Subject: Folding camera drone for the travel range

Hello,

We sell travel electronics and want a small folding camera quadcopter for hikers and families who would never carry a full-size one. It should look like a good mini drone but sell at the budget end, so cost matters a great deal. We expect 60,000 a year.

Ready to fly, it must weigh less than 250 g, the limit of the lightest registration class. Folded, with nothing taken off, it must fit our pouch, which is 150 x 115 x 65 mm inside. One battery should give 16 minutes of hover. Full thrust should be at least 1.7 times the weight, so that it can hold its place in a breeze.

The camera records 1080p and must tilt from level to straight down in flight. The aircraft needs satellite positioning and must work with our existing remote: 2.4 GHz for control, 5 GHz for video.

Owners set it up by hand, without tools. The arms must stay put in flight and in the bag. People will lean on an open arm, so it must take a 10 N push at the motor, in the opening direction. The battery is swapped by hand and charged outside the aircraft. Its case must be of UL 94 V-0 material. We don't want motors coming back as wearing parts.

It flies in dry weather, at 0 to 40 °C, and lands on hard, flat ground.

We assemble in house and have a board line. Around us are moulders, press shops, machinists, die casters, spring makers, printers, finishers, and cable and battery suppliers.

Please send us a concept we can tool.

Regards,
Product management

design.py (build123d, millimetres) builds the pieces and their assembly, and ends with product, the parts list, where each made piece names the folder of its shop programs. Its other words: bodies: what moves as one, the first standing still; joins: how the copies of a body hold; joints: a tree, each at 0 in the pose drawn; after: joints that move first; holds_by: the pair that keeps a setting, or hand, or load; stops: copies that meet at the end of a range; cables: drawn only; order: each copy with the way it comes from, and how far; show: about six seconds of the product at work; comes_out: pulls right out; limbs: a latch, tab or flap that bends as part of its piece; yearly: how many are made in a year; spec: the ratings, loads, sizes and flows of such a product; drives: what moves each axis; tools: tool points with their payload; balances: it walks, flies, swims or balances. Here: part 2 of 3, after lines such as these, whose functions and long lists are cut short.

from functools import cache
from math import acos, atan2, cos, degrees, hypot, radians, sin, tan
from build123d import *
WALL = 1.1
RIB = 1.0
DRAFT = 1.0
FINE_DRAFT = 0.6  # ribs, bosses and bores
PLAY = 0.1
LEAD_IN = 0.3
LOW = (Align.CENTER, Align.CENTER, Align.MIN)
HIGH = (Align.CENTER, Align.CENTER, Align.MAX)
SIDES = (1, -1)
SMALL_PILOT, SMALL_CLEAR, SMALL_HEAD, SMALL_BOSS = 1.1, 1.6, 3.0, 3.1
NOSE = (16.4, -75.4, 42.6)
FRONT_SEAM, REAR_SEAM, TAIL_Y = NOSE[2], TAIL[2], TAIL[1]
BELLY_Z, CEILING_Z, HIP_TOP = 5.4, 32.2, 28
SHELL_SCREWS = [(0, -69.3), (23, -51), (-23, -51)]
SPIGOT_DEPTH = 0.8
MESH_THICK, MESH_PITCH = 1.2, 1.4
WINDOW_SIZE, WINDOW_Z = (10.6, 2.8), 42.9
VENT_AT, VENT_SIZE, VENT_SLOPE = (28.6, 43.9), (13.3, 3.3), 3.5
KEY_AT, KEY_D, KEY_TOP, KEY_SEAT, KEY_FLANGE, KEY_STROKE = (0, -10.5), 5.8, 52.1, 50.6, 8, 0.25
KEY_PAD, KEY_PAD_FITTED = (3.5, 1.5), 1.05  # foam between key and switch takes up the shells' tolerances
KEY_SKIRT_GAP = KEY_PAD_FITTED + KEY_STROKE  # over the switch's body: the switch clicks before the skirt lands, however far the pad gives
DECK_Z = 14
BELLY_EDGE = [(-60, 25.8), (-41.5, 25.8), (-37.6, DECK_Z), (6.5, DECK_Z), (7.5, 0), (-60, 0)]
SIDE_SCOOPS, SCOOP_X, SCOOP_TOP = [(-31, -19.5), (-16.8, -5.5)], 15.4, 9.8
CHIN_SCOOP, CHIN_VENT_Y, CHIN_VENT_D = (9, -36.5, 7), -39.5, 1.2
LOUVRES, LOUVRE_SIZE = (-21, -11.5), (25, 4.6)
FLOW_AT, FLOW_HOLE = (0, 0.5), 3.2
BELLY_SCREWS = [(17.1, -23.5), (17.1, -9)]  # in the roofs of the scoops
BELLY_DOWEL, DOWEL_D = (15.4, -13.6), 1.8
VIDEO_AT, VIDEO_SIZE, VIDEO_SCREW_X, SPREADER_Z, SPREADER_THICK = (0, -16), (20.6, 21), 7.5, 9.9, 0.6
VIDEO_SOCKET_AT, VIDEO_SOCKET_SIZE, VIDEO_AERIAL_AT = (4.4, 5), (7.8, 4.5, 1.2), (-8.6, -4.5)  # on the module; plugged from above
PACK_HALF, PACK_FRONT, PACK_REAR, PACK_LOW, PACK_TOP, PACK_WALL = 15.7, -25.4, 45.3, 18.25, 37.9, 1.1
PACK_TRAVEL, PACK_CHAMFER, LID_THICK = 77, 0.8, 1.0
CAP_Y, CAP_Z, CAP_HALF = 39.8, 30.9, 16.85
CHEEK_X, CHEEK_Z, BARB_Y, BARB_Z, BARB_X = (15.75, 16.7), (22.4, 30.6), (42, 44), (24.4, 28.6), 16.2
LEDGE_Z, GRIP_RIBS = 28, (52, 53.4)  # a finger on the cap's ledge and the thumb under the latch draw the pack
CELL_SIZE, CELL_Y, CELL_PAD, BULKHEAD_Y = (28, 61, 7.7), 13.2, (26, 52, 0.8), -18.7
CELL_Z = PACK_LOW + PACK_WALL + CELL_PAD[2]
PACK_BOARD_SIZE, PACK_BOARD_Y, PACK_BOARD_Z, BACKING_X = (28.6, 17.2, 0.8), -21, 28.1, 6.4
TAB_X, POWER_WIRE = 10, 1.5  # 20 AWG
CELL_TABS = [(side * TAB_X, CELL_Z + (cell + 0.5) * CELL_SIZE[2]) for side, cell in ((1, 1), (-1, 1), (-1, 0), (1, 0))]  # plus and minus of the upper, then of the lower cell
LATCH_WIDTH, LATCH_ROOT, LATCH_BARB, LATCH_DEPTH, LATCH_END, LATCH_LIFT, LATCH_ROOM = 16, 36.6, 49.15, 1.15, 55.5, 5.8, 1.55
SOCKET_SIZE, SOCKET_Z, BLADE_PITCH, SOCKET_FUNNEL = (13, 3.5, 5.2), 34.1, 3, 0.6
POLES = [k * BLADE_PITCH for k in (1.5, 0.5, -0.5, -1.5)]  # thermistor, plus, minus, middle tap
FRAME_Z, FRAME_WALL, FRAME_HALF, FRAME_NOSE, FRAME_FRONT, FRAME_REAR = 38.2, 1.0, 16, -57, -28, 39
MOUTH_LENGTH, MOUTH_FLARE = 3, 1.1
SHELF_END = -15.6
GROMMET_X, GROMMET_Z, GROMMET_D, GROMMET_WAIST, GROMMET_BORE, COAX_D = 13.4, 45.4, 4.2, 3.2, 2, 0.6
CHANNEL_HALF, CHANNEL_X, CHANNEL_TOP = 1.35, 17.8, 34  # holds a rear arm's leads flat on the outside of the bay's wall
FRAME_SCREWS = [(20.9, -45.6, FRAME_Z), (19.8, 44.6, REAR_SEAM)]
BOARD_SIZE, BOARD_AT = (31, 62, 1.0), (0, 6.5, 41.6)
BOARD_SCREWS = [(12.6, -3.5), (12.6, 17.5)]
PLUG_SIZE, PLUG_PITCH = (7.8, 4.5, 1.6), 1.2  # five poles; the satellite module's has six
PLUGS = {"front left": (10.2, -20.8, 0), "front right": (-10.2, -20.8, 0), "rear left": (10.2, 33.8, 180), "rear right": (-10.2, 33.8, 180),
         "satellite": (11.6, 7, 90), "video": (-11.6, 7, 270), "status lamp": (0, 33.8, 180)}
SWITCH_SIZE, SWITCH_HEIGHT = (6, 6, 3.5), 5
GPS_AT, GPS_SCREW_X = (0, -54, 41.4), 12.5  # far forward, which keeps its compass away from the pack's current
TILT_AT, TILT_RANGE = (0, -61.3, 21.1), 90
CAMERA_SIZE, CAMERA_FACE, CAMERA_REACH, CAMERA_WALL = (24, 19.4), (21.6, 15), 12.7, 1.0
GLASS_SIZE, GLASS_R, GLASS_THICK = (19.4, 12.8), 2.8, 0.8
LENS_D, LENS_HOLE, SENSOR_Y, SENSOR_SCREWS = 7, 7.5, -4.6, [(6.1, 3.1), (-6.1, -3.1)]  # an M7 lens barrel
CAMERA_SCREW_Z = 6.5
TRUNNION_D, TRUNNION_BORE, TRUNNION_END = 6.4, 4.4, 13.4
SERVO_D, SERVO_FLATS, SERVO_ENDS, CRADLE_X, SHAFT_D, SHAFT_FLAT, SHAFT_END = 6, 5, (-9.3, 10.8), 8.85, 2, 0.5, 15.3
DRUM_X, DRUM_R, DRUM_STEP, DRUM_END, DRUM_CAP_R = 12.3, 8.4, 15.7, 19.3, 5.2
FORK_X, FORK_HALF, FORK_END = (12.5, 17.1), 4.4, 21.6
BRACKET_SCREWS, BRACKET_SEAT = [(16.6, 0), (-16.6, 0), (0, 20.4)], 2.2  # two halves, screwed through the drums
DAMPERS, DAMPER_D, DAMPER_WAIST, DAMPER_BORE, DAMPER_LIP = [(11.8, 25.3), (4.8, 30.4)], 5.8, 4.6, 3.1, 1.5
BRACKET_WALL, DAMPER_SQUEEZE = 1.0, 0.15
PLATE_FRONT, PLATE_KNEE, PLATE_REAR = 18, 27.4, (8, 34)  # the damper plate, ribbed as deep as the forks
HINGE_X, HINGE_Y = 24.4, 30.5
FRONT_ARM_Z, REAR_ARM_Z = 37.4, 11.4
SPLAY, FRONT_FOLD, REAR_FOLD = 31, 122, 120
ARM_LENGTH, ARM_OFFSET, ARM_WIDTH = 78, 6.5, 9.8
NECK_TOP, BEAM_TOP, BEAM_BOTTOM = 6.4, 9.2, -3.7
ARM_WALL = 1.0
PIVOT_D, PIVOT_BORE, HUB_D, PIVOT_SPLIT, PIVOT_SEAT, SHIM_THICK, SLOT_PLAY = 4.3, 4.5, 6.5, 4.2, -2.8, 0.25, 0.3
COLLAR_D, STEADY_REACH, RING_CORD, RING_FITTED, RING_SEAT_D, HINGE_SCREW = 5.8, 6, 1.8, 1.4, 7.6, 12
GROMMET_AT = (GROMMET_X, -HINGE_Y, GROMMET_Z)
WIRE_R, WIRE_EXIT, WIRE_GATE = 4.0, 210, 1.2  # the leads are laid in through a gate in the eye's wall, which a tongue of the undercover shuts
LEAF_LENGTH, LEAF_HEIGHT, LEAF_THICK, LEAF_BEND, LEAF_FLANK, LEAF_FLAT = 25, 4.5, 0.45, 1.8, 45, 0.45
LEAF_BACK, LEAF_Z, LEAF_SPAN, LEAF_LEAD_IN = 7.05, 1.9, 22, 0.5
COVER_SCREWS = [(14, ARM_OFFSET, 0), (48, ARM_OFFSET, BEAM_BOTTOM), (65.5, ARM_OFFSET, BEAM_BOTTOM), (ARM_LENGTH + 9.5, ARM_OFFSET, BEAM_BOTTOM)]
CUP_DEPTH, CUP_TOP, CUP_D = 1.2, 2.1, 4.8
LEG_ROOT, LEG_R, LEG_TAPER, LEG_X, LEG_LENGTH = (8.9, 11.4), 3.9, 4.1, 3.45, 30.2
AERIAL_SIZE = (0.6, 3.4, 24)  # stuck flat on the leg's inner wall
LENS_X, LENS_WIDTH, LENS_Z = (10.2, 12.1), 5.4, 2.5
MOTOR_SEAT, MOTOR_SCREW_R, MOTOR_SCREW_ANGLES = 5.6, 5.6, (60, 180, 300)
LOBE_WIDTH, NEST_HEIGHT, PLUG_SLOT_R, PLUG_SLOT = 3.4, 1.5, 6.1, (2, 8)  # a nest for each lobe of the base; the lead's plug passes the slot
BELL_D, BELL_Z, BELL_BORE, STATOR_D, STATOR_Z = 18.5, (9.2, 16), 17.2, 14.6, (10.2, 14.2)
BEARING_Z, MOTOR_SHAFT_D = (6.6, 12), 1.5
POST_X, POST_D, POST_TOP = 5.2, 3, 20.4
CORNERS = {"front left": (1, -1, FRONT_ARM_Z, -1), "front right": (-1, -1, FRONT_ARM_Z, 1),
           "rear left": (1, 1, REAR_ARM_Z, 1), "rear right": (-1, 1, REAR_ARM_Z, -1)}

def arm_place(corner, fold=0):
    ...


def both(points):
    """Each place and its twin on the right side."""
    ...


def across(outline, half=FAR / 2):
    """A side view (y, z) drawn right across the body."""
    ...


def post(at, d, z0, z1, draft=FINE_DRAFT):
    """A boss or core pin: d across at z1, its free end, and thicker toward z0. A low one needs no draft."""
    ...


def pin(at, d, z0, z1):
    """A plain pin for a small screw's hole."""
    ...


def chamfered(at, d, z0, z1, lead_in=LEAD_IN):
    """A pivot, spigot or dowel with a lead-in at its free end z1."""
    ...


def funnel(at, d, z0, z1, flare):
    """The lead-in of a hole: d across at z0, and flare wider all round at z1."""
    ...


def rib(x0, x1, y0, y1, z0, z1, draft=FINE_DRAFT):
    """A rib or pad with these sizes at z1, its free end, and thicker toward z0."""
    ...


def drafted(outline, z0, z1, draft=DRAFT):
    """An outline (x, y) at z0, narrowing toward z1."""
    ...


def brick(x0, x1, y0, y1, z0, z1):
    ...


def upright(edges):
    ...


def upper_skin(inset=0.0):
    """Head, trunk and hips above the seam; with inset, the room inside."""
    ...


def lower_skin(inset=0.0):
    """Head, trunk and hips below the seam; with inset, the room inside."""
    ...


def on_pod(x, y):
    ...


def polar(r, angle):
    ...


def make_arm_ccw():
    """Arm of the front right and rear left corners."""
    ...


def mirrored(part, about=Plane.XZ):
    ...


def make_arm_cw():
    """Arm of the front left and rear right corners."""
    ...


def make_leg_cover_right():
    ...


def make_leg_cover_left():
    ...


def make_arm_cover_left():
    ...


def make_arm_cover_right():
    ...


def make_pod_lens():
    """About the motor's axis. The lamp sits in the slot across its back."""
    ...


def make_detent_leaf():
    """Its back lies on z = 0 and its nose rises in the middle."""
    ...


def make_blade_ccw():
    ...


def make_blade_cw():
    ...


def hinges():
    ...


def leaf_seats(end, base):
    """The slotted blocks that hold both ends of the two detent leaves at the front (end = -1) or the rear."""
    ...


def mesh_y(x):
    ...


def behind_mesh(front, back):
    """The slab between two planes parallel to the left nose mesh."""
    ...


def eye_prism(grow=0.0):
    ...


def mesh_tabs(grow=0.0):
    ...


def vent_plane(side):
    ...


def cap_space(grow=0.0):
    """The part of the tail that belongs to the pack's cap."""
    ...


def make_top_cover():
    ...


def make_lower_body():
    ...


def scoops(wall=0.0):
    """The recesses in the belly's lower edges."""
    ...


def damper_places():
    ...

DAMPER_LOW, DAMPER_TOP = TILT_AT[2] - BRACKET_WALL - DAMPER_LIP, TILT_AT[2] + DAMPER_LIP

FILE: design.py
@cache
def make_belly_cover():
    floor = BELLY_Z + 0.5
    with BuildPart() as inside:
        add(lower_skin(WALL))
        add(scoops(WALL), mode=Mode.SUBTRACT)
        for x, y in both(BELLY_SCREWS):
            add(rib(x * 0.9, x * 1.3, y - 1.75, y + 1.75, SCOOP_TOP + 0.5, DECK_Z + 1), mode=Mode.SUBTRACT)
    with BuildPart() as cover:
        add(lower_skin())
        add([inside.part, *scoops()], mode=Mode.SUBTRACT)
        add(across([(y - PLAY, z if z <= DECK_Z else z - PLAY) for y, z in BELLY_EDGE], 40), mode=Mode.INTERSECT)
        for side in SIDES:  # the camera's fork passes here
            add(rib(side * (FORK_X[0] - 0.5), side * (FORK_X[1] + 0.35), -60, -42.4, 30, TILT_AT[2] - FORK_HALF - 0.6), mode=Mode.SUBTRACT)
        with BuildSketch(Plane.XY.offset(BELLY_Z - 1)):
            with Locations(*[(0, y) for y in LOUVRES]):
                with GridLocations(0, LOUVRE_SIZE[1] - 1.7, 1, 2):
                    RectangleRounded(LOUVRE_SIZE[0], 1.7, 0.5)
            with Locations(FLOW_AT):
                Circle(FLOW_HOLE / 2)
        extrude(amount=WALL + 1.2, mode=Mode.SUBTRACT)
        add([post(at, SMALL_CLEAR, DECK_Z + 0.5, SCOOP_TOP - 0.5) for at in both(BELLY_SCREWS)], mode=Mode.SUBTRACT)
        add(pin((0, CHIN_VENT_Y), CHIN_VENT_D, CHIN_SCOOP[2] - 0.5, CHIN_SCOOP[2] + WALL + 0.5), mode=Mode.SUBTRACT)
        add([chamfered(at, DOWEL_D, SCOOP_TOP + 0.5, DECK_Z + WALL + 0.6, 0.5) for at in both([BELLY_DOWEL])])
        bosses = [(*at, DAMPER_TOP) for at in damper_places()] + both([(VIDEO_SCREW_X, VIDEO_AT[1], SPREADER_Z)])
        for x, y in damper_places():
            add([rib(x - dx, x + dx, y - dy, y + dy, floor, DAMPER_LOW) for dx, dy in ((2.6, RIB / 2), (RIB / 2, 2.6))])
        for x, y, top in bosses:
            add(post((x, y), SMALL_BOSS - 0.1, floor, top))
            add(post((x, y), SMALL_PILOT, top + 0.5, max(top - 4.6, BELLY_Z + WALL)), mode=Mode.SUBTRACT)
    return cover.part


def bay_mouth(lift=0.0):
    """What lies under the roof's flared rear end, lifted by lift."""
    start, end = FRAME_REAR + 0.2 - MOUTH_LENGTH, FRAME_REAR + 0.2
    return [(start, FRAME_Z + lift), (end, FRAME_Z + MOUTH_FLARE + lift), (end, FRAME_Z - 0.5), (start, FRAME_Z - 0.5)]


@cache
def make_bay_frame():
    """Roofs and guides the pack; carries the boards, the battery plug and the front detents."""
    top, half = FRAME_Z + FRAME_WALL, FRAME_HALF + FRAME_WALL
    keeper = REAR_ARM_Z + LEAF_Z + LEAF_HEIGHT + 0.2
    (front_x, front_y, _), (rear_x, rear_y, rear_z) = FRAME_SCREWS
    with BuildPart() as frame:
        add(rib(-half, half, SHELF_END - 0.5, rear_y + 2, keeper, top))
        add([rib(-FRAME_HALF, FRAME_HALF, FRAME_FRONT, 60, keeper - 1, FRAME_Z), rib(-30, 30, FRAME_REAR + 0.2, 60, top + 1, rear_z + 4),
             rib(-30, 30, FRAME_FRONT, BELLY_SCREWS[1][1] + 2.2, keeper - 1, PACK_LOW)], mode=Mode.SUBTRACT)
        add(rib(-FRAME_HALF - 0.5, FRAME_HALF + 0.5, FRAME_FRONT + 0.05, FRAME_FRONT + FRAME_WALL - 0.03, FRAME_Z + 0.5, 27))
        add([rib(side * (FRAME_HALF + 0.05), side * (FRAME_HALF + 0.05 + RIB), FRAME_FRONT, SHELF_END, FRAME_Z + 0.5, 26) for side in SIDES])
        with BuildSketch(Plane.XY.offset(FRAME_Z)):
            shelf = [(14.6, FRAME_NOSE), (14.6, front_y - 2.4), (front_x + 2, front_y - 2.4), (front_x + 2, front_y + 2), (20.3, -42.6), (20.3, -40.2),
                     (17.6, -39.6), (17.6, -21.4), (20.3, -20.8), (20.3, SHELF_END - 0.8), (half + 0.4, SHELF_END - 0.8), (half - 0.5, SHELF_END)]
            Polygon(*shelf, *[(-x, y) for x, y in shelf[::-1]], align=None)
        extrude(amount=FRAME_WALL)
        add(leaf_seats(-1, top - 0.5))
        for side in SIDES:
            # rear foot, keepers over the rear leaf, the channel for the rear arm's leads, and the wall's lead-in
            inner = side * (FRAME_HALF + 0.3)
            add(brick(inner, side * (rear_x + 2), HINGE_Y + LEAF_SPAN / 2, rear_y + 2.2, rear_z, rear_z + FRAME_WALL))
            add(brick(inner, side * (HINGE_X - LEAF_BACK + 1.2), HINGE_Y - LEAF_SPAN / 2, HINGE_Y - LEAF_LENGTH / 2, keeper, keeper + FRAME_WALL))
            for way in SIDES:
                add(rib(side * (FRAME_HALF + 0.6), side * CHANNEL_X, HINGE_Y + way * CHANNEL_HALF, HINGE_Y + way * (CHANNEL_HALF + RIB), keeper, CHANNEL_TOP))
            lead_in = [(FRAME_HALF, rear_y - 1), (FRAME_HALF + 0.7, rear_y + 2.4), (FRAME_HALF - 1, rear_y + 2.4)]
            add(drafted([(side * x, y) for x, y in lead_in], keeper - 1, rear_z + 5), mode=Mode.SUBTRACT)
        add(across(bay_mouth(FRAME_WALL), half - 0.3))
        add(across(bay_mouth(), FRAME_HALF + 0.02), mode=Mode.SUBTRACT)
        for x, y, z in both([GROMMET_AT]):  # forks for the grommets of the front arms' leads
            add(rib(x - RIB / 2, x + RIB / 2, y - GROMMET_WAIST / 2 - 1.2, y + GROMMET_WAIST / 2 + 1.2, top - 0.5, z + 1.2))
            add(rib(x - 2, x + 2, y - GROMMET_WAIST / 2, y + GROMMET_WAIST / 2, z + 2, z - GROMMET_WAIST / 2), mode=Mode.SUBTRACT)
        for x, y, z in both([(*at, BOARD_AT[2]) for at in BOARD_SCREWS] + [(GPS_SCREW_X, *GPS_AT[1:])]):
            add(post((x, y), SMALL_BOSS + 0.3, top - 0.5, z))
            add(pin((x, y), SMALL_PILOT, z + 0.5, FRAME_Z - 0.5), mode=Mode.SUBTRACT)
        with Locations(*both(FRAME_SCREWS)):
            Cylinder(SMALL_CLEAR / 2, 2.4 * FRAME_WALL, mode=Mode.SUBTRACT)
        # seat of the battery plug, the way for the leads in front of it, and windows that air the board
        add(rib(-SOCKET_SIZE[0] / 2, SOCKET_SIZE[0] / 2, FRAME_FRONT - 1, FRAME_FRONT + 2, top + 1, SOCKET_Z - SOCKET_SIZE[2] / 2), mode=Mode.SUBTRACT)
        with BuildSketch(Plane.XY.offset(FRAME_Z - 0.01)):
            with Locations((0, FRAME_FRONT - 0.6)):
                RectangleRounded(20, 15, 2)
            with Locations((0, 14)):
                with GridLocations(0, 14, 1, 3):
                    RectangleRounded(18, 10, 2)
        extrude(amount=2, mode=Mode.SUBTRACT)
    return frame.part


@cache
def make_nose_mesh_left():
    with BuildPart() as mesh:
        add(eye_prism(-0.05) & behind_mesh(0, MESH_THICK))
        add(mesh_tabs())
        for i in range(5):
            for k in range(4):
                x, z = 19.1 + i * MESH_PITCH, 45.1 - k * MESH_PITCH
                if i - k > -3:
                    add(brick(x - 0.4, x + 0.4, -80, mesh_y(x) + 0.3, z - 0.4, z + 0.4), mode=Mode.SUBTRACT)
    return mesh.part


def make_nose_mesh_right():
    return mirrored(make_nose_mesh_left(), Plane.YZ)


def make_nose_window():
    with BuildPart() as window:
        with BuildSketch(Plane((0, NOSE[1] + 2.2, WINDOW_Z), x_dir=(1, 0, 0), z_dir=(0, -1, 0))):
            SlotOverall(*WINDOW_SIZE)
        extrude(amount=2.05)
        add(brick(-6.6, 6.6, NOSE[1] + 1.25, NOSE[1] + 2.2, WINDOW_Z - 0.6, WINDOW_Z + 0.7))
    return window.part


def make_vent_insert():
    """z = 0 is the cover's outer face."""
    with BuildPart() as vent:
        with BuildSketch(Plane.XY.offset(-0.2)):
            RectangleRounded(*VENT_SIZE, 0.7)
        extrude(amount=0.2 - WALL - RIB)
        with Locations((0, 0, -WALL)):
            Box(VENT_SIZE[0] + 3, VENT_SIZE[1] - 1, RIB, align=HIGH)
        with GridLocations(4, 0, 3, 1):
            Box(3, 1, 6, mode=Mode.SUBTRACT)
    return vent.part


SWITCH_Z = BOARD_AT[2] + BOARD_SIZE[2]


def make_power_key():
    """Its skirt fits over the switch's plunger, and its stem sticks to the pad."""
    plunger_top, hem = SWITCH_Z + SWITCH_HEIGHT, SWITCH_Z + SWITCH_SIZE[2] + KEY_SKIRT_GAP
    with BuildPart() as key:
        add(chamfered((0, 0), KEY_D, KEY_SEAT - 0.5, KEY_TOP, 0.2))
        with BuildSketch(Plane.XY.offset(KEY_SEAT)):
            RectangleRounded(KEY_FLANGE, KEY_FLANGE, 1.5)
        extrude(amount=-WALL)
        add(post((0, 0), KEY_D + 0.5, KEY_SEAT - 0.5, hem))
        add(post((0, 0), KEY_D - 2, hem - 0.2, KEY_TOP - 1.2), mode=Mode.SUBTRACT)
        add(funnel((0, 0), KEY_D - 2, hem + 0.4, hem - 0.05, LEAD_IN), mode=Mode.SUBTRACT)
        add(post((0, 0), 1.8, KEY_TOP - 1, plunger_top + KEY_PAD_FITTED))
        add(brick(-0.25, 0.25, -KEY_D, 0.4, KEY_TOP - 0.25, KEY_TOP + 1), mode=Mode.SUBTRACT)
    return key.part


# ================================================================ pack
PACK_RIM = PACK_TOP - LID_THICK


@cache
def make_pack_tub():
    floor = PACK_LOW + PACK_WALL
    lean = (PACK_RIM - PACK_LOW) * tan(radians(FINE_DRAFT))
    half, front, rear = PACK_HALF - lean, PACK_FRONT + lean, PACK_REAR - lean
    with BuildPart() as tub:
        add(rib(-half, half, front, rear, PACK_RIM, PACK_LOW))
        fillet(upright(tub.edges()), 1)
        add(across([(front - 1, PACK_LOW - 1), (front + PACK_CHAMFER + 1, PACK_LOW - 1), (front - 1, PACK_LOW + PACK_CHAMFER + 1)]), mode=Mode.SUBTRACT)
        add(rib(-half + PACK_WALL, half - PACK_WALL, front + PACK_WALL, rear - PACK_WALL, PACK_TOP, floor), mode=Mode.SUBTRACT)
        # the bulkhead stops the cells and backs the board beside its socket; the cells' leads lie in its slots
        add(rib(-half + 0.4, half - 0.4, BULKHEAD_Y, BULKHEAD_Y + PACK_WALL, floor - 0.4, PACK_RIM))
        for side in SIDES:
            add(rib(side * (TAB_X - 1.1), side * (TAB_X + 1.1), BULKHEAD_Y - 1, BULKHEAD_Y + 2, PACK_TOP, CELL_TABS[-1][1] - 1.1), mode=Mode.SUBTRACT)
            add(rib(side * BACKING_X, side * (BACKING_X + PACK_WALL), PACK_BOARD_Y + 0.2, BULKHEAD_Y + 0.5, floor - 0.4, PACK_RIM - 1))
            y = PACK_BOARD_Y - PACK_BOARD_SIZE[2] - 0.2
            add(rib(side * 13.3, side * (half - 0.4), y - PACK_WALL, y, floor - 0.4, PACK_RIM - 1))
            barb = [(half - 0.4, BARB_Y[0]), (BARB_X, BARB_Y[0]), (BARB_X, BARB_Y[0] + 0.5), (half, BARB_Y[1]), (half - 0.4, BARB_Y[1])]
            add(drafted([(side * x, y) for x, y in barb], *BARB_Z, 0))
        # latch: a tongue of the floor with a barb and a ribbed, hooked thumb tab; it bends up into the gap in the rear wall
        add(rib(-LATCH_WIDTH / 2 - 1, LATCH_WIDTH / 2 + 1, LATCH_ROOT, rear + 2, PACK_TOP, PACK_LOW - 1), mode=Mode.SUBTRACT)
        grip = [(y + dy, PACK_LOW - dz) for y in GRIP_RIBS for dy, dz in ((-0.4, 0), (0, 0.4), (0.4, 0))]
        add(across([(LATCH_ROOT - 1, PACK_LOW), (LATCH_BARB - 2.6, PACK_LOW), (LATCH_BARB - 0.5, PACK_LOW - LATCH_DEPTH), (LATCH_BARB, PACK_LOW - LATCH_DEPTH), (LATCH_BARB, PACK_LOW),
                    *grip, (LATCH_END - 1, PACK_LOW), (LATCH_END - 1, PACK_LOW - 1.4), (LATCH_END, PACK_LOW - 1.4), (LATCH_END, floor), (LATCH_ROOT - 1, floor)], LATCH_WIDTH / 2))
        add(rib(-SOCKET_SIZE[0] / 2 - PLAY, SOCKET_SIZE[0] / 2 + PLAY, PACK_FRONT - 1, PACK_FRONT + 2, PACK_TOP, SOCKET_Z - SOCKET_SIZE[2] / 2 - PLAY), mode=Mode.SUBTRACT)
    return tub.part


def make_pack_lid():
    with BuildPart() as lid:
        with BuildSketch(Plane((0, (PACK_FRONT + PACK_REAR) / 2, PACK_RIM))):
            RectangleRounded(2 * PACK_HALF, PACK_REAR - PACK_FRONT, 1)
        extrude(amount=LID_THICK)
        add(across([(PACK_FRONT, PACK_TOP - 0.2), (PACK_FRONT + PACK_CHAMFER, PACK_TOP), (PACK_FRONT, PACK_TOP)]), mode=Mode.SUBTRACT)
        for side in SIDES:  # tongues that locate it for welding
            x = PACK_HALF - PACK_WALL - 0.08
            add(brick(side * x, side * (x - RIB), BULKHEAD_Y + PACK_WALL + 0.5, PACK_REAR - PACK_WALL - PLAY, PACK_RIM - 0.35, PACK_RIM))
            add(brick(side * 7, side * x, PACK_FRONT + PACK_WALL + PLAY, PACK_FRONT + PACK_WALL + PLAY + RIB, PACK_RIM - 0.8, PACK_RIM))
    return lid.part


def along_y(part):
    """Turns a shape drawn along z so that its z points aft and its y points down."""
    return Rot(-90, 0, 0) * part


def cheek_window(side):
    return brick(side * (CHEEK_X[0] - 0.5), side * 60, BARB_Y[0] - 0.05, BARB_Y[1] + 0.6, BARB_Z[0] - PLAY, BARB_Z[1] + PLAY)


@cache
def make_pack_cap():
    with BuildPart() as inside:
        add(upper_skin(WALL))
        for side in SIDES:  # ribs that take the tub's end
            add(along_y(rib(side * 10, side * (10 + WALL), -PACK_RIM + 0.2, -PACK_LOW - 2, 52, PACK_REAR)), mode=Mode.SUBTRACT)
        add(along_y(rib(-8, 8, -PACK_TOP - 0.1 - WALL, -PACK_TOP - 0.1, 52, PACK_REAR - 2.5)), mode=Mode.SUBTRACT)
    with BuildPart() as cheeks:
        for side in SIDES:
            add(along_y(rib(side * CHEEK_X[0], side * CHEEK_X[1], -CHEEK_Z[1], -CHEEK_Z[0], 52, CAP_Y + 0.2)))
            lead_in = [(CHEEK_X[1] - 0.65, CAP_Y), (CHEEK_X[1] + 0.35, CAP_Y + 2.4), (CHEEK_X[1] + 0.35, CAP_Y)]
            add([drafted([(side * x, y) for x, y in lead_in], CHEEK_Z[0] - 1, CHEEK_Z[1] + 1, 0), cheek_window(side)], mode=Mode.SUBTRACT)
        add(upper_skin(WALL / 2), mode=Mode.INTERSECT)
    with BuildPart() as cap:
        add(upper_skin())
        add(inside.part, mode=Mode.SUBTRACT)
        add(cap_space(), mode=Mode.INTERSECT)
        add(cheeks.part)
        add(along_y(rib(-LATCH_WIDTH / 2, LATCH_WIDTH / 2, -LEDGE_Z, -LEDGE_Z + WALL, TAIL_Y - 1.3, LATCH_END - 1)))
        add([across([(y - 0.5, LEDGE_Z - 0.1), (y + 0.5, LEDGE_Z - 0.1), (y, LEDGE_Z + 0.2)], LATCH_WIDTH / 2 - 0.5) for y in GRIP_RIBS])
        add(brick(-LATCH_WIDTH / 2 - 0.6, LATCH_WIDTH / 2 + 0.6, 46, 60, 10, PACK_LOW + PACK_WALL + LATCH_ROOM), mode=Mode.SUBTRACT)  # stops the latch
    return cap.part


# ================================================================ camera
def facing(y):
    """A sketch plane across the camera at y, looking forward."""
    return Plane.XZ.offset(-y)


def camera_nose(wall=0.0):
    (width, height), (face_width, face_height) = CAMERA_SIZE, CAMERA_FACE
    reach = CAMERA_REACH - (wall + GLASS_THICK if wall else 0)
    with BuildPart() as nose:
        for y, w, h in ((0, width, height), (-4.5, width - 0.3, height - 0.4), (-9, width - 1.1, height - 2), (-reach, face_width + 0.7 * wall, face_height + 1.4 * wall)):
            with BuildSketch(facing(y)):
                RectangleRounded(w - 2 * wall, h - 2 * wall, 3.2 - wall)
        loft()
    return nose.part


def camera_back(wall=0.0):
    half, r = CAMERA_SIZE[0] / 2 - wall, CAMERA_SIZE[1] / 2 - wall
    with BuildPart() as barrel:
        with BuildSketch() as profile:
            Polygon((-half, 0), (half, 0), (half - 0.15, r), (-half + 0.15, r), align=None)
            fillet(profile.vertices().group_by(Axis.Y)[-1], 3.2 - wall)
        revolve(axis=Axis.X)
        split(bisect_by=Plane.XZ, keep=Keep.BOTTOM)
    return barrel.part


def servo_body(grow=0.0):
    with BuildPart() as body:
        with BuildSketch(Plane.YZ.offset(SERVO_ENDS[0])):
            Circle(SERVO_D / 2 + grow)
            Rectangle(2 * SERVO_D, SERVO_FLATS + 2 * grow, mode=Mode.INTERSECT)
        extrude(amount=SERVO_ENDS[1] - SERVO_ENDS[0])
    return body.part

def camera_half(way, skin, room, columns):
    """The front (way = -1) or back half of the housing, with half of each trunnion and of the servo's cradles."""
    with BuildPart() as inside:
        add(room)
        add(columns, mode=Mode.SUBTRACT)
        for x in (CRADLE_X, -CRADLE_X + 0.1):
            add(along_y(rib(x - RIB / 2, x + RIB / 2, -3.8, 3.8, way * 13, 0)), mode=Mode.SUBTRACT)
    with BuildPart() as half:
        add(skin)
        Cylinder(TRUNNION_D / 2, 2 * TRUNNION_END, rotation=(0, 90, 0))
        add([inside.part, servo_body(0.03)], mode=Mode.SUBTRACT)
        with Locations((TRUNNION_END, 0, 0), (-TRUNNION_END, 0, 0)):
            Cylinder(TRUNNION_BORE / 2, 6, rotation=(0, 90, 0), mode=Mode.SUBTRACT)
        split(bisect_by=Plane.XZ, keep=Keep.TOP if way < 0 else Keep.BOTTOM)
    return half.part


def post_y(x, z, d, y0, y1, draft=FINE_DRAFT):
    return along_y(post((x, -z), d, y0, y1, draft))


@cache
def make_camera_front():
    bosses = [(0, side * CAMERA_SCREW_Z, 0) for side in SIDES] + [(x, z, SENSOR_Y) for x, z in SENSOR_SCREWS]
    webs = [along_y(rib(x, 1.45 * x, -z - 0.6, -z + 0.6, -CAMERA_REACH, SENSOR_Y - 0.3)) for x, z in SENSOR_SCREWS]  # tie the sensor's bosses to the cradles
    with BuildPart() as front:
        add(camera_half(-1, camera_nose(), camera_nose(CAMERA_WALL), [*[post_y(x, z, SMALL_BOSS, -CAMERA_REACH, y) for x, z, y in bosses], *webs]))
        add([post_y(x, z, SMALL_PILOT, y + 0.5, y - 4.5, 0) for x, z, y in bosses], mode=Mode.SUBTRACT)
        with BuildSketch(facing(GLASS_THICK - CAMERA_REACH)):
            RectangleRounded(GLASS_SIZE[0] + 2 * PLAY, GLASS_SIZE[1] + 2 * PLAY, GLASS_R + PLAY)
        extrude(amount=2, mode=Mode.SUBTRACT)
        add(post_y(0, 0, LENS_HOLE, -CAMERA_REACH, 2.5 - CAMERA_REACH), mode=Mode.SUBTRACT)
    return front.part


@cache
def make_camera_back():
    with BuildPart() as back:
        add(camera_half(1, camera_back(), camera_back(CAMERA_WALL), [post_y(0, side * CAMERA_SCREW_Z, CUP_D, 11, 0) for side in SIDES]))
        for side in SIDES:
            add([post_y(0, side * CAMERA_SCREW_Z, SMALL_HEAD, 11, CUP_DEPTH), post_y(0, side * CAMERA_SCREW_Z, SMALL_CLEAR, 2, -1, 0)], mode=Mode.SUBTRACT)
    return back.part


def make_camera_window():
    with BuildPart() as window:
        with BuildSketch():
            RectangleRounded(*GLASS_SIZE, GLASS_R)
        extrude(amount=GLASS_THICK)
    return window.part


def drums(way, wall=0.0):
    """Both side drums with their fork arms, above (way = 1) or below the tilt axis; with wall, their hollows. The leads leave by the upper arms' open ends."""
    x0, x1, r = DRUM_X + wall, DRUM_END - wall, DRUM_R - wall
    step = DRUM_STEP - wall / 2
    with BuildPart() as pair:
        with BuildSketch():
            Polygon((x0, 0), (x1, 0), (x1, 2), (x1 - 0.1, DRUM_CAP_R - wall / 2), (step + 1.6, r - 1.3), (step + 0.6, r - 1.1), (step, r), (x0 + 0.15, r), (x0, 2), align=None)
        revolve(axis=Axis.X)
        add(rib(FORK_X[0] + wall + PLAY, FORK_X[1] - wall - PLAY, 3, FORK_END + way * wall, -way, way * (FORK_HALF - wall), DRAFT))
        mirror(about=Plane.YZ)
        split(bisect_by=Plane.XY, keep=Keep.TOP if way > 0 else Keep.BOTTOM)
    return pair.part


def servo_shaft(grow=0.0):
    with BuildPart() as shaft:
        with BuildSketch(Plane.YZ.offset(SERVO_ENDS[1])):
            Circle(SHAFT_D / 2 + grow)
            with Locations((0, SHAFT_FLAT + grow)):
                Rectangle(4, 2, align=(Align.CENTER, Align.MIN), mode=Mode.SUBTRACT)
        extrude(amount=SHAFT_END - SERVO_ENDS[1] + grow)
    return shaft.part


def bracket_half(way):
    with BuildPart() as inside:
        add(drums(way, BRACKET_WALL))
        add([post(at, CUP_D, way * 10, 0) for at in BRACKET_SCREWS[:2]], mode=Mode.SUBTRACT)
        add(rib(DRUM_X, BRACKET_SCREWS[0][0], -1.8, 1.8, way * 10, 0), mode=Mode.SUBTRACT)  # holds the servo's shaft
    with BuildPart() as half:
        add(drums(way))
        add([inside.part, servo_shaft(0.02)], mode=Mode.SUBTRACT)
        Cylinder(TRUNNION_D / 2 + PLAY, 2 * TRUNNION_END + 3 * PLAY, rotation=(0, 90, 0), mode=Mode.SUBTRACT)
    return half.part


@cache
def make_bracket_upper():
    x, y = BRACKET_SCREWS[2]
    with BuildPart() as upper:
        add(bracket_half(1))
        add(brick(-FORK_X[0] - 0.6, FORK_X[0] + 0.6, PLATE_FRONT - 0.5, y + 1.7, 0, BRACKET_WALL))
        add(rib(-FORK_X[0] - 0.6, FORK_X[0] + 0.6, PLATE_FRONT - 0.4, PLATE_FRONT - 0.4 + RIB, 0.5, FORK_HALF - 0.2))
        add(post((x, y), SMALL_BOSS + 0.2, 0.5, BRACKET_SEAT))
        for at in BRACKET_SCREWS:
            add([post(at, SMALL_HEAD, 11, BRACKET_SEAT), pin(at, SMALL_CLEAR, 3, -1)], mode=Mode.SUBTRACT)
    return upper.part


@cache
def make_bracket_lower():
    x, y = BRACKET_SCREWS[2]
    outer, depth = FORK_X[1] - 0.15, PLAY - FORK_HALF
    plate = [(FORK_X[0] + 0.6, PLATE_FRONT), (FORK_X[0] + 0.6, FORK_END - 0.5), (outer, FORK_END - 0.5), (outer, PLATE_KNEE), PLATE_REAR]
    slant = Vector(PLATE_REAR) - Vector(outer, PLATE_KNEE)
    with BuildPart() as lower:
        add(bracket_half(-1))
        with BuildSketch():
            Polygon(*plate, *[(-u, v) for u, v in plate[::-1]], align=None)
            with Locations(*both(DAMPERS)):
                Circle(DAMPER_WAIST / 2, mode=Mode.SUBTRACT)
        extrude(amount=-BRACKET_WALL)
        # a web from fork to fork, a spine, and a skirt that carries each fork's outer wall on round the dampers
        add([rib(-FORK_X[0] - 0.6, FORK_X[0] + 0.6, y - RIB / 2, y + RIB / 2, -0.5, depth), rib(-RIB / 2, RIB / 2, y, PLATE_REAR[1] - 0.2, -0.5, depth)])
        skirt = [rib(outer - PLAY - RIB, outer - PLAY, FORK_END - 0.6, PLATE_KNEE - 0.1, -0.5, depth),
                 Location((outer, PLATE_KNEE), degrees(atan2(slant.Y, slant.X))) * rib(0.2, slant.length - 0.3, PLAY, PLAY + RIB, -0.5, depth)]
        add([*skirt, *[part.mirror(Plane.YZ) for part in skirt]])
        add(post((x, y), SMALL_BOSS, -0.5, -FORK_HALF))
        add([pin(at, SMALL_PILOT, 0.5, -4.5) for at in BRACKET_SCREWS], mode=Mode.SUBTRACT)
    return lower.part


def make_damper():
    """A grommet; z = 0 is the middle of its waist."""
    bore, waist, lip, h = DAMPER_BORE / 2, DAMPER_WAIST / 2, DAMPER_D / 2, BRACKET_WALL / 2
    end = h + DAMPER_LIP + DAMPER_SQUEEZE
    half = [(bore, end), (lip - 0.6, end), (lip, h + 0.6), (lip, h), (waist, h)]
    with BuildPart() as damper:
        with BuildSketch(Plane.XZ):
            Polygon(*half, *[(r, -z) for r, z in half[::-1]], align=None)
        revolve(axis=Axis.Z)
    return damper.part


# ================================================================ boards and the heat spreader
BOARD_HOLES = both([(x, y - BOARD_AT[1]) for x, y in BOARD_SCREWS])
BOARD_R = 1.5


def make_flight_board():
    with BuildPart() as board:
        with BuildSketch():
            RectangleRounded(*BOARD_SIZE[:2], BOARD_R)
            with Locations(*BOARD_HOLES):
                Circle(SMALL_CLEAR / 2, mode=Mode.SUBTRACT)
        extrude(amount=BOARD_SIZE[2])
    return board.part


def make_pack_board():
    with BuildPart() as board:
        with BuildSketch():
            RectangleRounded(*PACK_BOARD_SIZE[:2], BOARD_R)
        extrude(amount=PACK_BOARD_SIZE[2])
    return board.part


SPREADER_SIZE, SPREADER_R = (20.6, 22), 2


def make_heat_spreader():
    with BuildPart() as plate:
        with BuildSketch():
            RectangleRounded(*SPREADER_SIZE, SPREADER_R)
            with Locations(*both([(VIDEO_SCREW_X, 0)])):
                Circle(SMALL_CLEAR / 2, mode=Mode.SUBTRACT)
        extrude(amount=SPREADER_THICK)
    return plate.part


# ================================================================ bought parts
def screw(d, length, head_d, head_h, pointed=True, crown=0.4):
    """A cross-recessed screw; its head stands on z = 0."""
    tip = [(0, -length), (0.15, -length), (d / 2, -length + 0.8 * d)] if pointed else [(0, -length), (d / 2 - 0.2, -length), (d / 2, -length + 0.2)]
    with BuildPart() as part:
        with BuildSketch(Plane.XZ):
            Polygon(*tip, (d / 2, 0), (head_d / 2, 0), (head_d / 2, head_h - crown), (head_d / 2 - crown, head_h), (0, head_h), align=None)
        revolve(axis=Axis.Z)
        with Locations((0, 0, head_h)):
            Box(1.1 * d, 0.4, 0.6 * head_h, align=HIGH, mode=Mode.SUBTRACT)
            Box(0.4, 1.1 * d, 0.6 * head_h, align=HIGH, mode=Mode.SUBTRACT)
    return part.part


def make_small_screw(length=4):
    return screw(1.4, length, 2.7, 1.16)


def make_shell_screw(length=5):
    return screw(1.7, length, 3.2, 1.41)


def make_motor_screw():
    return screw(1.6, 4, 3.2, 1.3, False)


def make_blade_screw():
    return screw(1.6, 3, 4.4, 0.8, False, 0.15)


def make_damper_screw():
    return screw(1.4, 4, 4.6, 0.8, True, 0.2)


def ring(outer, inner, z0, z1):
    with BuildPart() as part:
        with BuildSketch(Plane.XY.offset(z0)):
            Circle(outer / 2)
            Circle(inner / 2, mode=Mode.SUBTRACT)
        extrude(amount=z1 - z0)
    return part.part


def make_hinge_shim():
    return ring(8, PIVOT_BORE, 0, SHIM_THICK)


def make_hinge_ring():
    with BuildPart() as o_ring:
        Torus((PIVOT_BORE + RING_CORD) / 2, RING_CORD / 2)
    return o_ring.part


def make_key_pad():
    with BuildPart() as pad:
        Cylinder(KEY_PAD[0] / 2, KEY_PAD[1], align=LOW)
    return pad.part


def make_lead_grommet():
    with BuildPart() as grommet:
        add(ring(GROMMET_WAIST, GROMMET_BORE, -1.3, 1.3))
        add([ring(GROMMET_D, GROMMET_BORE, side * 0.95 - 0.35, side * 0.95 + 0.35) for side in SIDES])
    return grommet.part


BASE_TOP, TUBE_D, BEARING_D, BEARING_WIDTH = 8.7, 5.2, 4, 2


def make_motor_base():
    with BuildPart() as base:
        with BuildSketch(Plane.XY.offset(MOTOR_SEAT)):
            Circle(4)
            for angle in MOTOR_SCREW_ANGLES:
                with Locations(polar(MOTOR_SCREW_R / 2, angle)):
                    SlotCenterToCenter(MOTOR_SCREW_R, LOBE_WIDTH, rotation=angle)
                with Locations(polar(MOTOR_SCREW_R, angle)):
                    Circle(0.8, mode=Mode.SUBTRACT)
            Circle(BEARING_D / 2, mode=Mode.SUBTRACT)
        extrude(amount=BASE_TOP - MOTOR_SEAT)
        add([ring(TUBE_D, BEARING_D, BASE_TOP, STATOR_Z[1]), ring(BEARING_D, 3.2, BEARING_Z[0] + BEARING_WIDTH, BEARING_Z[1])])
    return base.part


def make_motor_bearing():
    return ring(BEARING_D, MOTOR_SHAFT_D + 0.02, 0, BEARING_WIDTH)


def make_motor_stator():
    """Nine wound teeth."""
    with BuildPart() as stator:
        with BuildSketch(Plane.XY.offset(STATOR_Z[0])):
            Circle(STATOR_D / 2)
            Circle(STATOR_D / 2 - 0.6, mode=Mode.SUBTRACT)
            with PolarLocations(STATOR_D / 2, 9, start_angle=20):
                Rectangle(2, 1.1, mode=Mode.SUBTRACT)
            with PolarLocations(5, 9):
                Rectangle(3.8, 1.2)
            Circle(3.5)
            Circle(TUBE_D / 2, mode=Mode.SUBTRACT)
        extrude(amount=STATOR_Z[1] - STATOR_Z[0])
        with BuildSketch(*[Plane((*polar(3.8, 40 * k), sum(STATOR_Z) / 2 - 0.15), x_dir=(0, 0, 1), z_dir=(*polar(1, 40 * k), 0)) for k in range(9)]):
            RectangleRounded(5.3, 2.5, 0.9)
        extrude(amount=2.7)
    return stator.part


def make_motor_bell():
    """The steel ring with its twelve magnets."""
    with BuildPart() as bell:
        with BuildSketch(Plane.XY.offset(STATOR_Z[0])):
            Circle(BELL_BORE / 2 + 0.2)
            Circle(STATOR_D / 2 + 0.25, mode=Mode.SUBTRACT)
            with PolarLocations(BELL_BORE / 2, 12):
                Rectangle(3, 0.9, mode=Mode.SUBTRACT)
        extrude(amount=STATOR_Z[1] - STATOR_Z[0])
        add(ring(BELL_D, BELL_BORE, *BELL_Z))
        chamfer(bell.edges().group_by(Axis.Z)[-1].sort_by(SortBy.LENGTH)[-1], 0.3)
    return bell.part


def make_motor_hub():
    """The bell's spoked top with the shaft, its collar and the two blade posts."""
    with BuildPart() as hub:
        with BuildSketch(Plane.XY.offset(BELL_Z[1])) as spokes:
            Circle(BELL_BORE / 2)
            with BuildSketch(mode=Mode.SUBTRACT) as windows:
                Circle(BELL_BORE / 2 - 1)
                Circle(2.6, mode=Mode.SUBTRACT)
                Rectangle(BELL_D, 1.4, mode=Mode.SUBTRACT)
                for side in SIDES:
                    Polygon((0, 0), polar(BELL_D, side * 90 - 42), polar(BELL_D, side * 90 + 42), align=None, mode=Mode.SUBTRACT)
                fillet(windows.vertices(), 0.6)
            with Locations(*[polar(BELL_BORE / 2 - 1.2, side * 90 + way * 31) for side in SIDES for way in SIDES]):
                Circle(0.5, mode=Mode.SUBTRACT)  # balancing holes
        extrude(amount=-1)
        with Locations((0, 0, MOTOR_SEAT + 0.2)):
            Cylinder(MOTOR_SHAFT_D / 2, BELL_Z[1] + 0.2 - MOTOR_SEAT - 0.2, align=LOW)
            Cylinder(1.3, BEARING_Z[0] - MOTOR_SEAT - 0.25, align=LOW)
        add(ring(2.6, 1, BEARING_Z[1] + BEARING_WIDTH + 0.05, BELL_Z[1] - 0.5))
        with Locations((0, POST_X, POST_TOP), (0, -POST_X, POST_TOP)):
            Cylinder(POST_D / 2, POST_TOP - BELL_Z[1], align=HIGH)
            Cylinder(0.8, 3.8, align=HIGH, mode=Mode.SUBTRACT)
    return hub.part


def make_lamp():
    return brick(0, 0.8, -1, 1, 0, 1.15)


def make_aerial():
    with BuildPart() as strip:
        Box(*AERIAL_SIZE, align=LOW)
    return strip.part


def make_servo_case():
    with BuildPart() as case:
        add(servo_body())
        with BuildSketch(Plane.YZ.offset(CRADLE_X + 0.6)):
            Rectangle(SERVO_D + 1.4, SERVO_FLATS)
        extrude(amount=SERVO_ENDS[1] - CRADLE_X - 0.6)
        with Locations((SERVO_ENDS[1], 0, 0)):
            Cylinder(SHAFT_D / 2 + 0.03, 6, rotation=(0, 90, 0), mode=Mode.SUBTRACT)
    return case.part


def make_servo_output():
    with BuildPart() as output:
        add(servo_shaft())
        with Locations((SERVO_ENDS[1] - 1.45, 0, 0)):
            Cylinder(SHAFT_D / 2, 2.9, rotation=(0, 90, 0))
    return output.part


SENSOR_BOARD = (15.4, 9.2, 0.8)


def make_camera_module():
    with BuildPart() as module:
        with BuildSketch(facing(SENSOR_Y)):
            Rectangle(*SENSOR_BOARD[:2])
            with Locations(*SENSOR_SCREWS):
                Circle(SMALL_CLEAR / 2, mode=Mode.SUBTRACT)
        extrude(amount=-SENSOR_BOARD[2])
        with BuildSketch(facing(SENSOR_Y)):
            Rectangle(8, 8)
        extrude(amount=3.4)
        front = GLASS_THICK + 0.2 - CAMERA_REACH
        with BuildSketch(facing(SENSOR_Y)):
            Circle(LENS_D / 2)
        extrude(amount=SENSOR_Y - front)
        with Locations(facing(front)):
            Cone(1.4, 2.7, 0.9, align=HIGH, mode=Mode.SUBTRACT)
    return module.part


def make_video_module():
    """Shield can below, board above, and on it the sockets for the flight board's lead, for camera and servo, and for the aerial."""
    with BuildPart() as module:
        Box(VIDEO_SIZE[0] - 1, VIDEO_SIZE[1] - 2, 1.2, align=LOW)
        with Locations((0, 0, 1.2)):
            Box(*VIDEO_SIZE, 0.8, align=LOW)
        with Locations(*both([(*VIDEO_SOCKET_AT, 2)])):
            Box(*VIDEO_SOCKET_SIZE, align=LOW)
        with Locations((*VIDEO_AERIAL_AT, 2)):
            Cylinder(1, VIDEO_SOCKET_SIZE[2], align=LOW)
        with Locations(*both([(VIDEO_SCREW_X, 0)])):
            Cylinder(SMALL_CLEAR / 2, 6, mode=Mode.SUBTRACT)
    return module.part


def make_flow_module():
    with BuildPart() as module:
        Box(6.5, 6.5, 3, align=LOW)
        Cylinder(FLOW_HOLE / 2 - PLAY, 0.7, align=HIGH)
        with Locations((0, 0, 3)):
            Box(14, 9, 0.8, align=LOW)
    return module.part


def make_satellite_module():
    with BuildPart() as module:
        Box(2 * GPS_SCREW_X + 4, 21, 0.8, align=LOW)
        Box(15, 15, 1.8, align=HIGH)
        with BuildSketch(Plane.XY.offset(0.8)):
            RectangleRounded(18, 18, 2)
        extrude(amount=2)
        with Locations(*both([(GPS_SCREW_X, 0)])):
            Cylinder(SMALL_CLEAR / 2, 3, mode=Mode.SUBTRACT)
    return module.part


def make_cell():
    with BuildPart() as cell:
        Box(*CELL_SIZE, align=LOW)
        fillet(cell.edges().filter_by(Axis.Y), 1.5)
    return cell.part


def make_cell_pad():
    with BuildPart() as pad:
        Box(*CELL_PAD, align=LOW)
    return pad.part


def blades(y0, y1, grow=0.0):
    return [brick(x - 0.25 - grow, x + 0.25 + grow, y0, y1, -1.6 - grow, 1.6 + grow) for x in POLES]


def make_pack_socket():
    """Its back is on y = 0."""
    w, depth, h = SOCKET_SIZE
    with BuildPart() as socket:
        add(brick(-w / 2, w / 2, -depth, 0, -h / 2, h / 2))
        add(blades(-depth, -0.3, 0.03), mode=Mode.SUBTRACT)
        add([along_y(rib(x - 0.25, x + 0.25, -1.6, 1.6, -depth, 1.5 * SOCKET_FUNNEL - depth, 34)) for x in POLES], mode=Mode.SUBTRACT)
    return socket.part


def make_battery_plug():
    """y = 0 is the front of the frame's wall, which its two flanges grip."""
    w, _, h = SOCKET_SIZE
    with BuildPart() as plug:
        add(brick(-w / 2, w / 2, -2.5, 2.3, -h / 2, h / 2))
        add([brick(-w / 2 - 1.2, w / 2 + 1.2, y0, y1, -h / 2, h / 2) for y0, y1 in ((-1.2, -0.12), (FRAME_WALL + 0.08, 2.3))])
        add(blades(2.3, 5.7))
    return plug.part


def make_lead_plug(poles=5):
    with BuildPart() as plug:
        Box(PLUG_SIZE[0] + (poles - 5) * PLUG_PITCH, *PLUG_SIZE[1:], align=LOW)
        with Locations((0, -PLUG_SIZE[1] / 2, PLUG_SIZE[2])):
            Box(2.4, 1.6, 0.5, align=HIGH, mode=Mode.SUBTRACT)
    return plug.part


def make_switch_body():
    with BuildPart() as body:
        Box(*SWITCH_SIZE, align=LOW)
        with Locations((0, 0, SWITCH_SIZE[2])):
            Cylinder(1.8, 1.5 + KEY_STROKE, align=HIGH, mode=Mode.SUBTRACT)
    return body.part


def make_switch_plunger():
    with BuildPart() as plunger:
        with Locations((0, 0, SWITCH_HEIGHT)):
            Cylinder(1.75, SWITCH_HEIGHT - SWITCH_SIZE[2] + 1.5, align=HIGH)
    return plunger.part


# ================================================================ places
ARMS = list(CORNERS)
HAND = {c: CORNERS[c][3] for c in ARMS}
CCW, CW = [c for c in ARMS if HAND[c] > 0], [c for c in ARMS if HAND[c] < 0]
UPSIDE_DOWN = (180, 0, 0)
FIVE_POLE_PLUGS = [at for name, at in PLUGS.items() if name != "satellite"]
CELL_FRONT = CELL_Y - CELL_SIZE[1] / 2
CAMERA = Location(TILT_AT)
AERIAL_Z = BEAM_BOTTOM - LEG_LENGTH + ARM_WALL + PLAY
AERIAL_X = LEG_X - LEG_ROOT[0] / 2 + ARM_WALL + LEG_LENGTH * tan(radians(LEG_TAPER)) + AERIAL_SIZE[0] / 2 + 0.02


def on_arm(corner, x, y, z, turn=(0, 0, 0)):
    return arm_place(corner) * Location((x, HAND[corner] * y, z), turn)


def on_motor(corner, x=0, y=0, z=0, turn=(0, 0, 0)):
    return on_arm(corner, *on_pod(x, y), z, turn)


def on_rotor(corner):
    """The rotors stand with their blades fore and aft."""
    return on_motor(corner, turn=(0, 0, -HAND[corner] * SPLAY))


def blade_place(corner, side):
    return on_rotor(corner) * Location((0, side * POST_X, 0), (0, 0, side * 90))


def leaf_place(corner):
    side, end, z, _ = CORNERS[corner]
    return Location(Plane((side * (HINGE_X - LEAF_BACK), end * HINGE_Y, z + LEAF_Z + LEAF_HEIGHT / 2), x_dir=(0, 1, 0), z_dir=(side, 0, 0)))


if __name__ == "__main__":
    small_screw, lamp, motor_screw = make_small_screw(), make_lamp(), make_motor_screw()
    arm_ccw, arm_cw, blade_ccw, blade_cw = make_arm_ccw(), make_arm_cw(), make_blade_ccw(), make_blade_cw()
    base, stator, bearing, bell, hub = make_motor_base(), make_motor_stator(), make_motor_bearing(), make_motor_bell(), make_motor_hub()
    lens, leaf, shim, vent, damper, cell, plug = make_pod_lens(), make_detent_leaf(), make_hinge_shim(), make_vent_insert(), make_damper(), make_cell(), make_lead_plug()
    blade_screw, damper_screw, shell_screw, hinge_screw = make_blade_screw(), make_damper_screw(), make_shell_screw(), make_shell_screw(HINGE_SCREW)
    video_screw, bracket_screw, belly_screw = make_small_screw(5.5), make_small_screw(6), make_small_screw(8)
    o_ring, grommet = make_hinge_ring(), make_lead_grommet()
    assembly = Compound(children=[
        Location() * make_lower_body(),  # Lower body-1
        Location() * make_top_cover(),  # Top cover-1
        Location() * make_belly_cover(),  # Belly cover-1
        Location() * make_bay_frame(),  # Bay frame-1
        Location() * make_nose_mesh_left(),  # Left nose mesh-1
        Location() * make_nose_mesh_right(),  # Right nose mesh-1
        Location() * make_nose_window(),  # Nose window-1
        Location((4.1, NOSE[1] + 2.2, WINDOW_Z - 0.55), (0, 0, 90)) * lamp,  # Status lamp-1
        *[Location(vent_plane(side)) * vent for side in SIDES],  # Vent insert
        Location((*KEY_AT, 0)) * make_power_key(),  # Power key-1
        *[Location((*at, FRONT_SEAM - SPIGOT_DEPTH - 1.2), UPSIDE_DOWN) * shell_screw for at in SHELL_SCREWS],  # Shell screw
        *[Location((x, y, z + PIVOT_SEAT), UPSIDE_DOWN) * hinge_screw for x, y, z in hinges()],  # Hinge screw
        *[Location((*at, SCOOP_TOP), UPSIDE_DOWN) * belly_screw for at in both(BELLY_SCREWS)],  # Belly screw
        *[Location((x, y, z + FRAME_WALL)) * small_screw for x, y, z in both(FRAME_SCREWS)],  # Frame screw
        *[Location((x, y, z - SHIM_THICK - RING_FITTED / 2)) * o_ring for x, y, z in hinges()],  # Hinge ring
        *[Location((x, y, z - SHIM_THICK)) * shim for x, y, z in hinges()],  # Hinge shim
        *[leaf_place(c) * leaf for c in ARMS],  # Detent leaf
        *[arm_place(c) * arm_ccw for c in CCW],  # Arm CCW
        *[arm_place(c) * arm_cw for c in CW],  # Arm CW
        arm_place("front left") * make_leg_cover_left(),  # Left leg cover-1
        arm_place("front right") * make_leg_cover_right(),  # Right leg cover-1
        arm_place("rear left") * make_arm_cover_left(),  # Left arm cover-1
        arm_place("rear right") * make_arm_cover_right(),  # Right arm cover-1
        *[on_arm(c, x, y, z + CUP_DEPTH, UPSIDE_DOWN) * small_screw for c in ARMS for x, y, z in COVER_SCREWS],  # Arm screw
        *[on_motor(c, AERIAL_X, 0, AERIAL_Z, (0, -LEG_TAPER, 0)) * make_aerial() for c in ARMS[:2]],  # Aerial
        *[on_motor(c) * lens for c in ARMS],  # Pod lens
        *[on_motor(c, LENS_X[0] + 0.1, 0, LENS_Z + 0.03) * lamp for c in ARMS],  # Pod lamp
        *[on_motor(c) * base for c in ARMS],  # Motor base
        *[on_motor(c) * stator for c in ARMS],  # Motor stator
        *[on_motor(c, z=z) * bearing for c in ARMS for z in BEARING_Z],  # Motor bearing
        *[on_rotor(c) * bell for c in ARMS],  # Motor bell
        *[on_rotor(c) * hub for c in ARMS],  # Motor hub
        *[on_motor(c, *polar(MOTOR_SCREW_R, a), MOTOR_SEAT - ARM_WALL - 0.1, UPSIDE_DOWN) * motor_screw for c in ARMS for a in MOTOR_SCREW_ANGLES],  # Motor screw
        *[blade_place(c, side) * blade_ccw for c in CCW for side in SIDES],  # Blade CCW
        *[blade_place(c, side) * blade_cw for c in CW for side in SIDES],  # Blade CW
        *[blade_place(c, side) * Location((0, 0, POST_TOP)) * blade_screw for c in ARMS for side in SIDES],  # Blade screw
        CAMERA * make_camera_front(),  # Camera front-1
        CAMERA * make_camera_back(),  # Camera back-1
        CAMERA * Location(facing(GLASS_THICK - CAMERA_REACH)) * make_camera_window(),  # Camera window-1
        CAMERA * make_camera_module(),  # Camera module-1
        CAMERA * make_servo_case(),  # Tilt servo-1
        CAMERA * make_servo_output(),  # Tilt servo output-1
        *[CAMERA * Location((x, SENSOR_Y + SENSOR_BOARD[2], z), (-90, 0, 0)) * small_screw for x, z in SENSOR_SCREWS],  # Sensor screw
        *[CAMERA * Location((0, CUP_DEPTH, side * CAMERA_SCREW_Z), (-90, 0, 0)) * small_screw for side in SIDES],  # Camera screw
        CAMERA * make_bracket_lower(),  # Lower bracket-1
        CAMERA * make_bracket_upper(),  # Upper bracket-1
        *[CAMERA * Location((*at, BRACKET_SEAT)) * bracket_screw for at in BRACKET_SCREWS],  # Bracket screw
        *[Location((*at, TILT_AT[2] - BRACKET_WALL / 2)) * damper for at in damper_places()],  # Damper
        *[Location((*at, DAMPER_TOP)) * damper_screw for at in damper_places()],  # Damper screw
        Location(BOARD_AT) * make_flight_board(),  # Flight board-1
        *[Location((*at, SWITCH_Z)) * small_screw for at in both(BOARD_SCREWS)],  # Board screw
        *[Location((x, y, SWITCH_Z), (0, 0, angle)) * plug for x, y, angle in FIVE_POLE_PLUGS],  # Lead plug
        Location((*PLUGS["satellite"][:2], SWITCH_Z), (0, 0, PLUGS["satellite"][2])) * make_lead_plug(6),  # Satellite plug-1
        Location((*KEY_AT, SWITCH_Z)) * make_switch_body(),  # Power switch-1
        Location((*KEY_AT, SWITCH_Z)) * make_switch_plunger(),  # Switch plunger-1
        Location((*KEY_AT, SWITCH_Z + SWITCH_HEIGHT)) * make_key_pad(),  # Key pad-1
        *[Location(at, (0, 90, 0)) * grommet for at in both([GROMMET_AT])],  # Lead grommet
        Location((0, FRAME_FRONT, SOCKET_Z)) * make_battery_plug(),  # Battery plug-1
        Location(GPS_AT) * make_satellite_module(),  # Satellite module-1
        *[Location((side * GPS_SCREW_X, GPS_AT[1], GPS_AT[2] + 0.8)) * small_screw for side in SIDES],  # Satellite screw
        Location((*VIDEO_AT, SPREADER_Z)) * make_heat_spreader(),  # Heat spreader-1
        Location((*VIDEO_AT, SPREADER_Z + SPREADER_THICK)) * make_video_module(),  # Video module-1
        *[Location((side * VIDEO_SCREW_X, VIDEO_AT[1], SPREADER_Z + SPREADER_THICK + 2)) * video_screw for side in SIDES],  # Video screw
        Location((*FLOW_AT, BELLY_Z + WALL)) * make_flow_module(),  # Flow module-1
        Location() * make_pack_tub(),  # Pack tub-1
        Location() * make_pack_lid(),  # Pack lid-1
        Location() * make_pack_cap(),  # Pack cap-1
        Location((0, CELL_FRONT + 0.5 + CELL_PAD[1] / 2, PACK_LOW + PACK_WALL)) * make_cell_pad(),  # Cell pad-1
        *[Location((0, CELL_Y, CELL_Z + k * CELL_SIZE[2])) * cell for k in range(2)],  # Cell
        Location((0, PACK_BOARD_Y, PACK_BOARD_Z), (90, 0, 0)) * make_pack_board(),  # Pack board-1
        Location((0, PACK_BOARD_Y - PACK_BOARD_SIZE[2], SOCKET_Z)) * make_pack_socket(),  # Pack socket-1
    ])


# ================================================================ product
def xyz(v):
    return [round(c, 3) for c in (v.position if isinstance(v, Location) else Vector(v))]


def copies(name, count, first=1):
    return [f"{name}-{k}" for k in range(first, first + count)]


def own(corner, name, count=1):
    """The copies of a piece that belong to one corner."""
    if name in ("Arm", "Blade"):
        kind, group = ("CCW", CCW) if HAND[corner] > 0 else ("CW", CW)
        return copies(f"{name} {kind}", count, group.index(corner) * count + 1)
    return copies(name, count, ARMS.index(corner) * count + 1)


def made(name, material, finish, **more):
    return {name: {"folder": name.lower().replace(" ", "_"), "material": material, "finish": finish, **more}}


def unit(name, bought, material, finish, grams, **more):
    return {name: {"bought": bought, "material": material, "finish": finish, "grams": grams, **more}}


def thread(male, d, pitch, start, end):
    return {"male": male, "d": d, "pitch": pitch, "from": list(start), "to": list(end)}


def lead(d, colours, *runs):
    """The cores of one lead along runs of (body, points): bundled, or lying flat side by side along a run's third entry."""
    bodies, points, flats = zip(*[(run[0], Vector(xyz(p)), Vector(run[2]) if run[2:] else None) for run in runs for p in run[1]])
    steps = [(b - a).normalized() for a, b in zip(points, points[1:])]
    headings = [(a + b).normalized() for a, b in zip([steps[0], *steps], [*steps, steps[-1]])]
    normals = [Plane((0, 0, 0), z_dir=headings[0]).x_dir]
    for heading in headings[1:]:
        normals.append((normals[-1] - heading * normals[-1].dot(heading)).normalized())
    count = len(colours)
    lay = d / 2 / sin(radians(180 / count)) if count > 1 else 0
    return [{"d": d, "finish": colour + " rubber",
             "through": [[body, xyz(p + (n * u + h.cross(n) * v if flat is None else flat * d * (k - (count - 1) / 2))), xyz(h)]
                         for body, p, flat, h, n in zip(bodies, points, flats, headings, normals) for u, v in [polar(lay, 360 * k / count)]]}
            for k, colour in enumerate(colours)]

def arm_lead(corner, d, colours, start, lane, z, outlet, onward):
    """From the pod along one side of the beam, round the pivot and up through the eye."""
    y = ARM_OFFSET + lane
    neck = [(8, y - 0.5, z), (4.2, 6, z), *[(*polar(WIRE_R, a), z) for a in (85, 120, 155, outlet - 18)]] if lane > 0 else [(10, y, z), (6.5, 1.2, z), *[(*polar(WIRE_R, a), z) for a in (-25, -60, -95, outlet + 18)]]
    path = [*start, (66, y, z - 1.2), (48, y, z - 0.6), (28, y, z), (14, y, z), *neck, (*polar(WIRE_R, outlet), NECK_TOP - 1.2), (*polar(WIRE_R, outlet), NECK_TOP + 0.3)]
    return lead(d, colours, (corner + " arm", [on_arm(corner, *p) for p in path]), *onward)


def through_grommet(side, dy, dz):
    """A loop over a front eye, long enough for the whole fold, then the grommet, which stands abreast of the pivot."""
    loop = [(21.2, -27.4 + dy, 46.2 + dz / 2), (19.4, -26.6 + dy, 47.4 + dz), (17.4, -28.4 + dy, 46.8 + dz)]
    return [(side * x, y, z) for x, y, z in [*loop, *[(GROMMET_X + dx, -HINGE_Y + dy, GROMMET_Z + dz) for dx in (2.2, 1.2, -1.2, -2.2)]]]
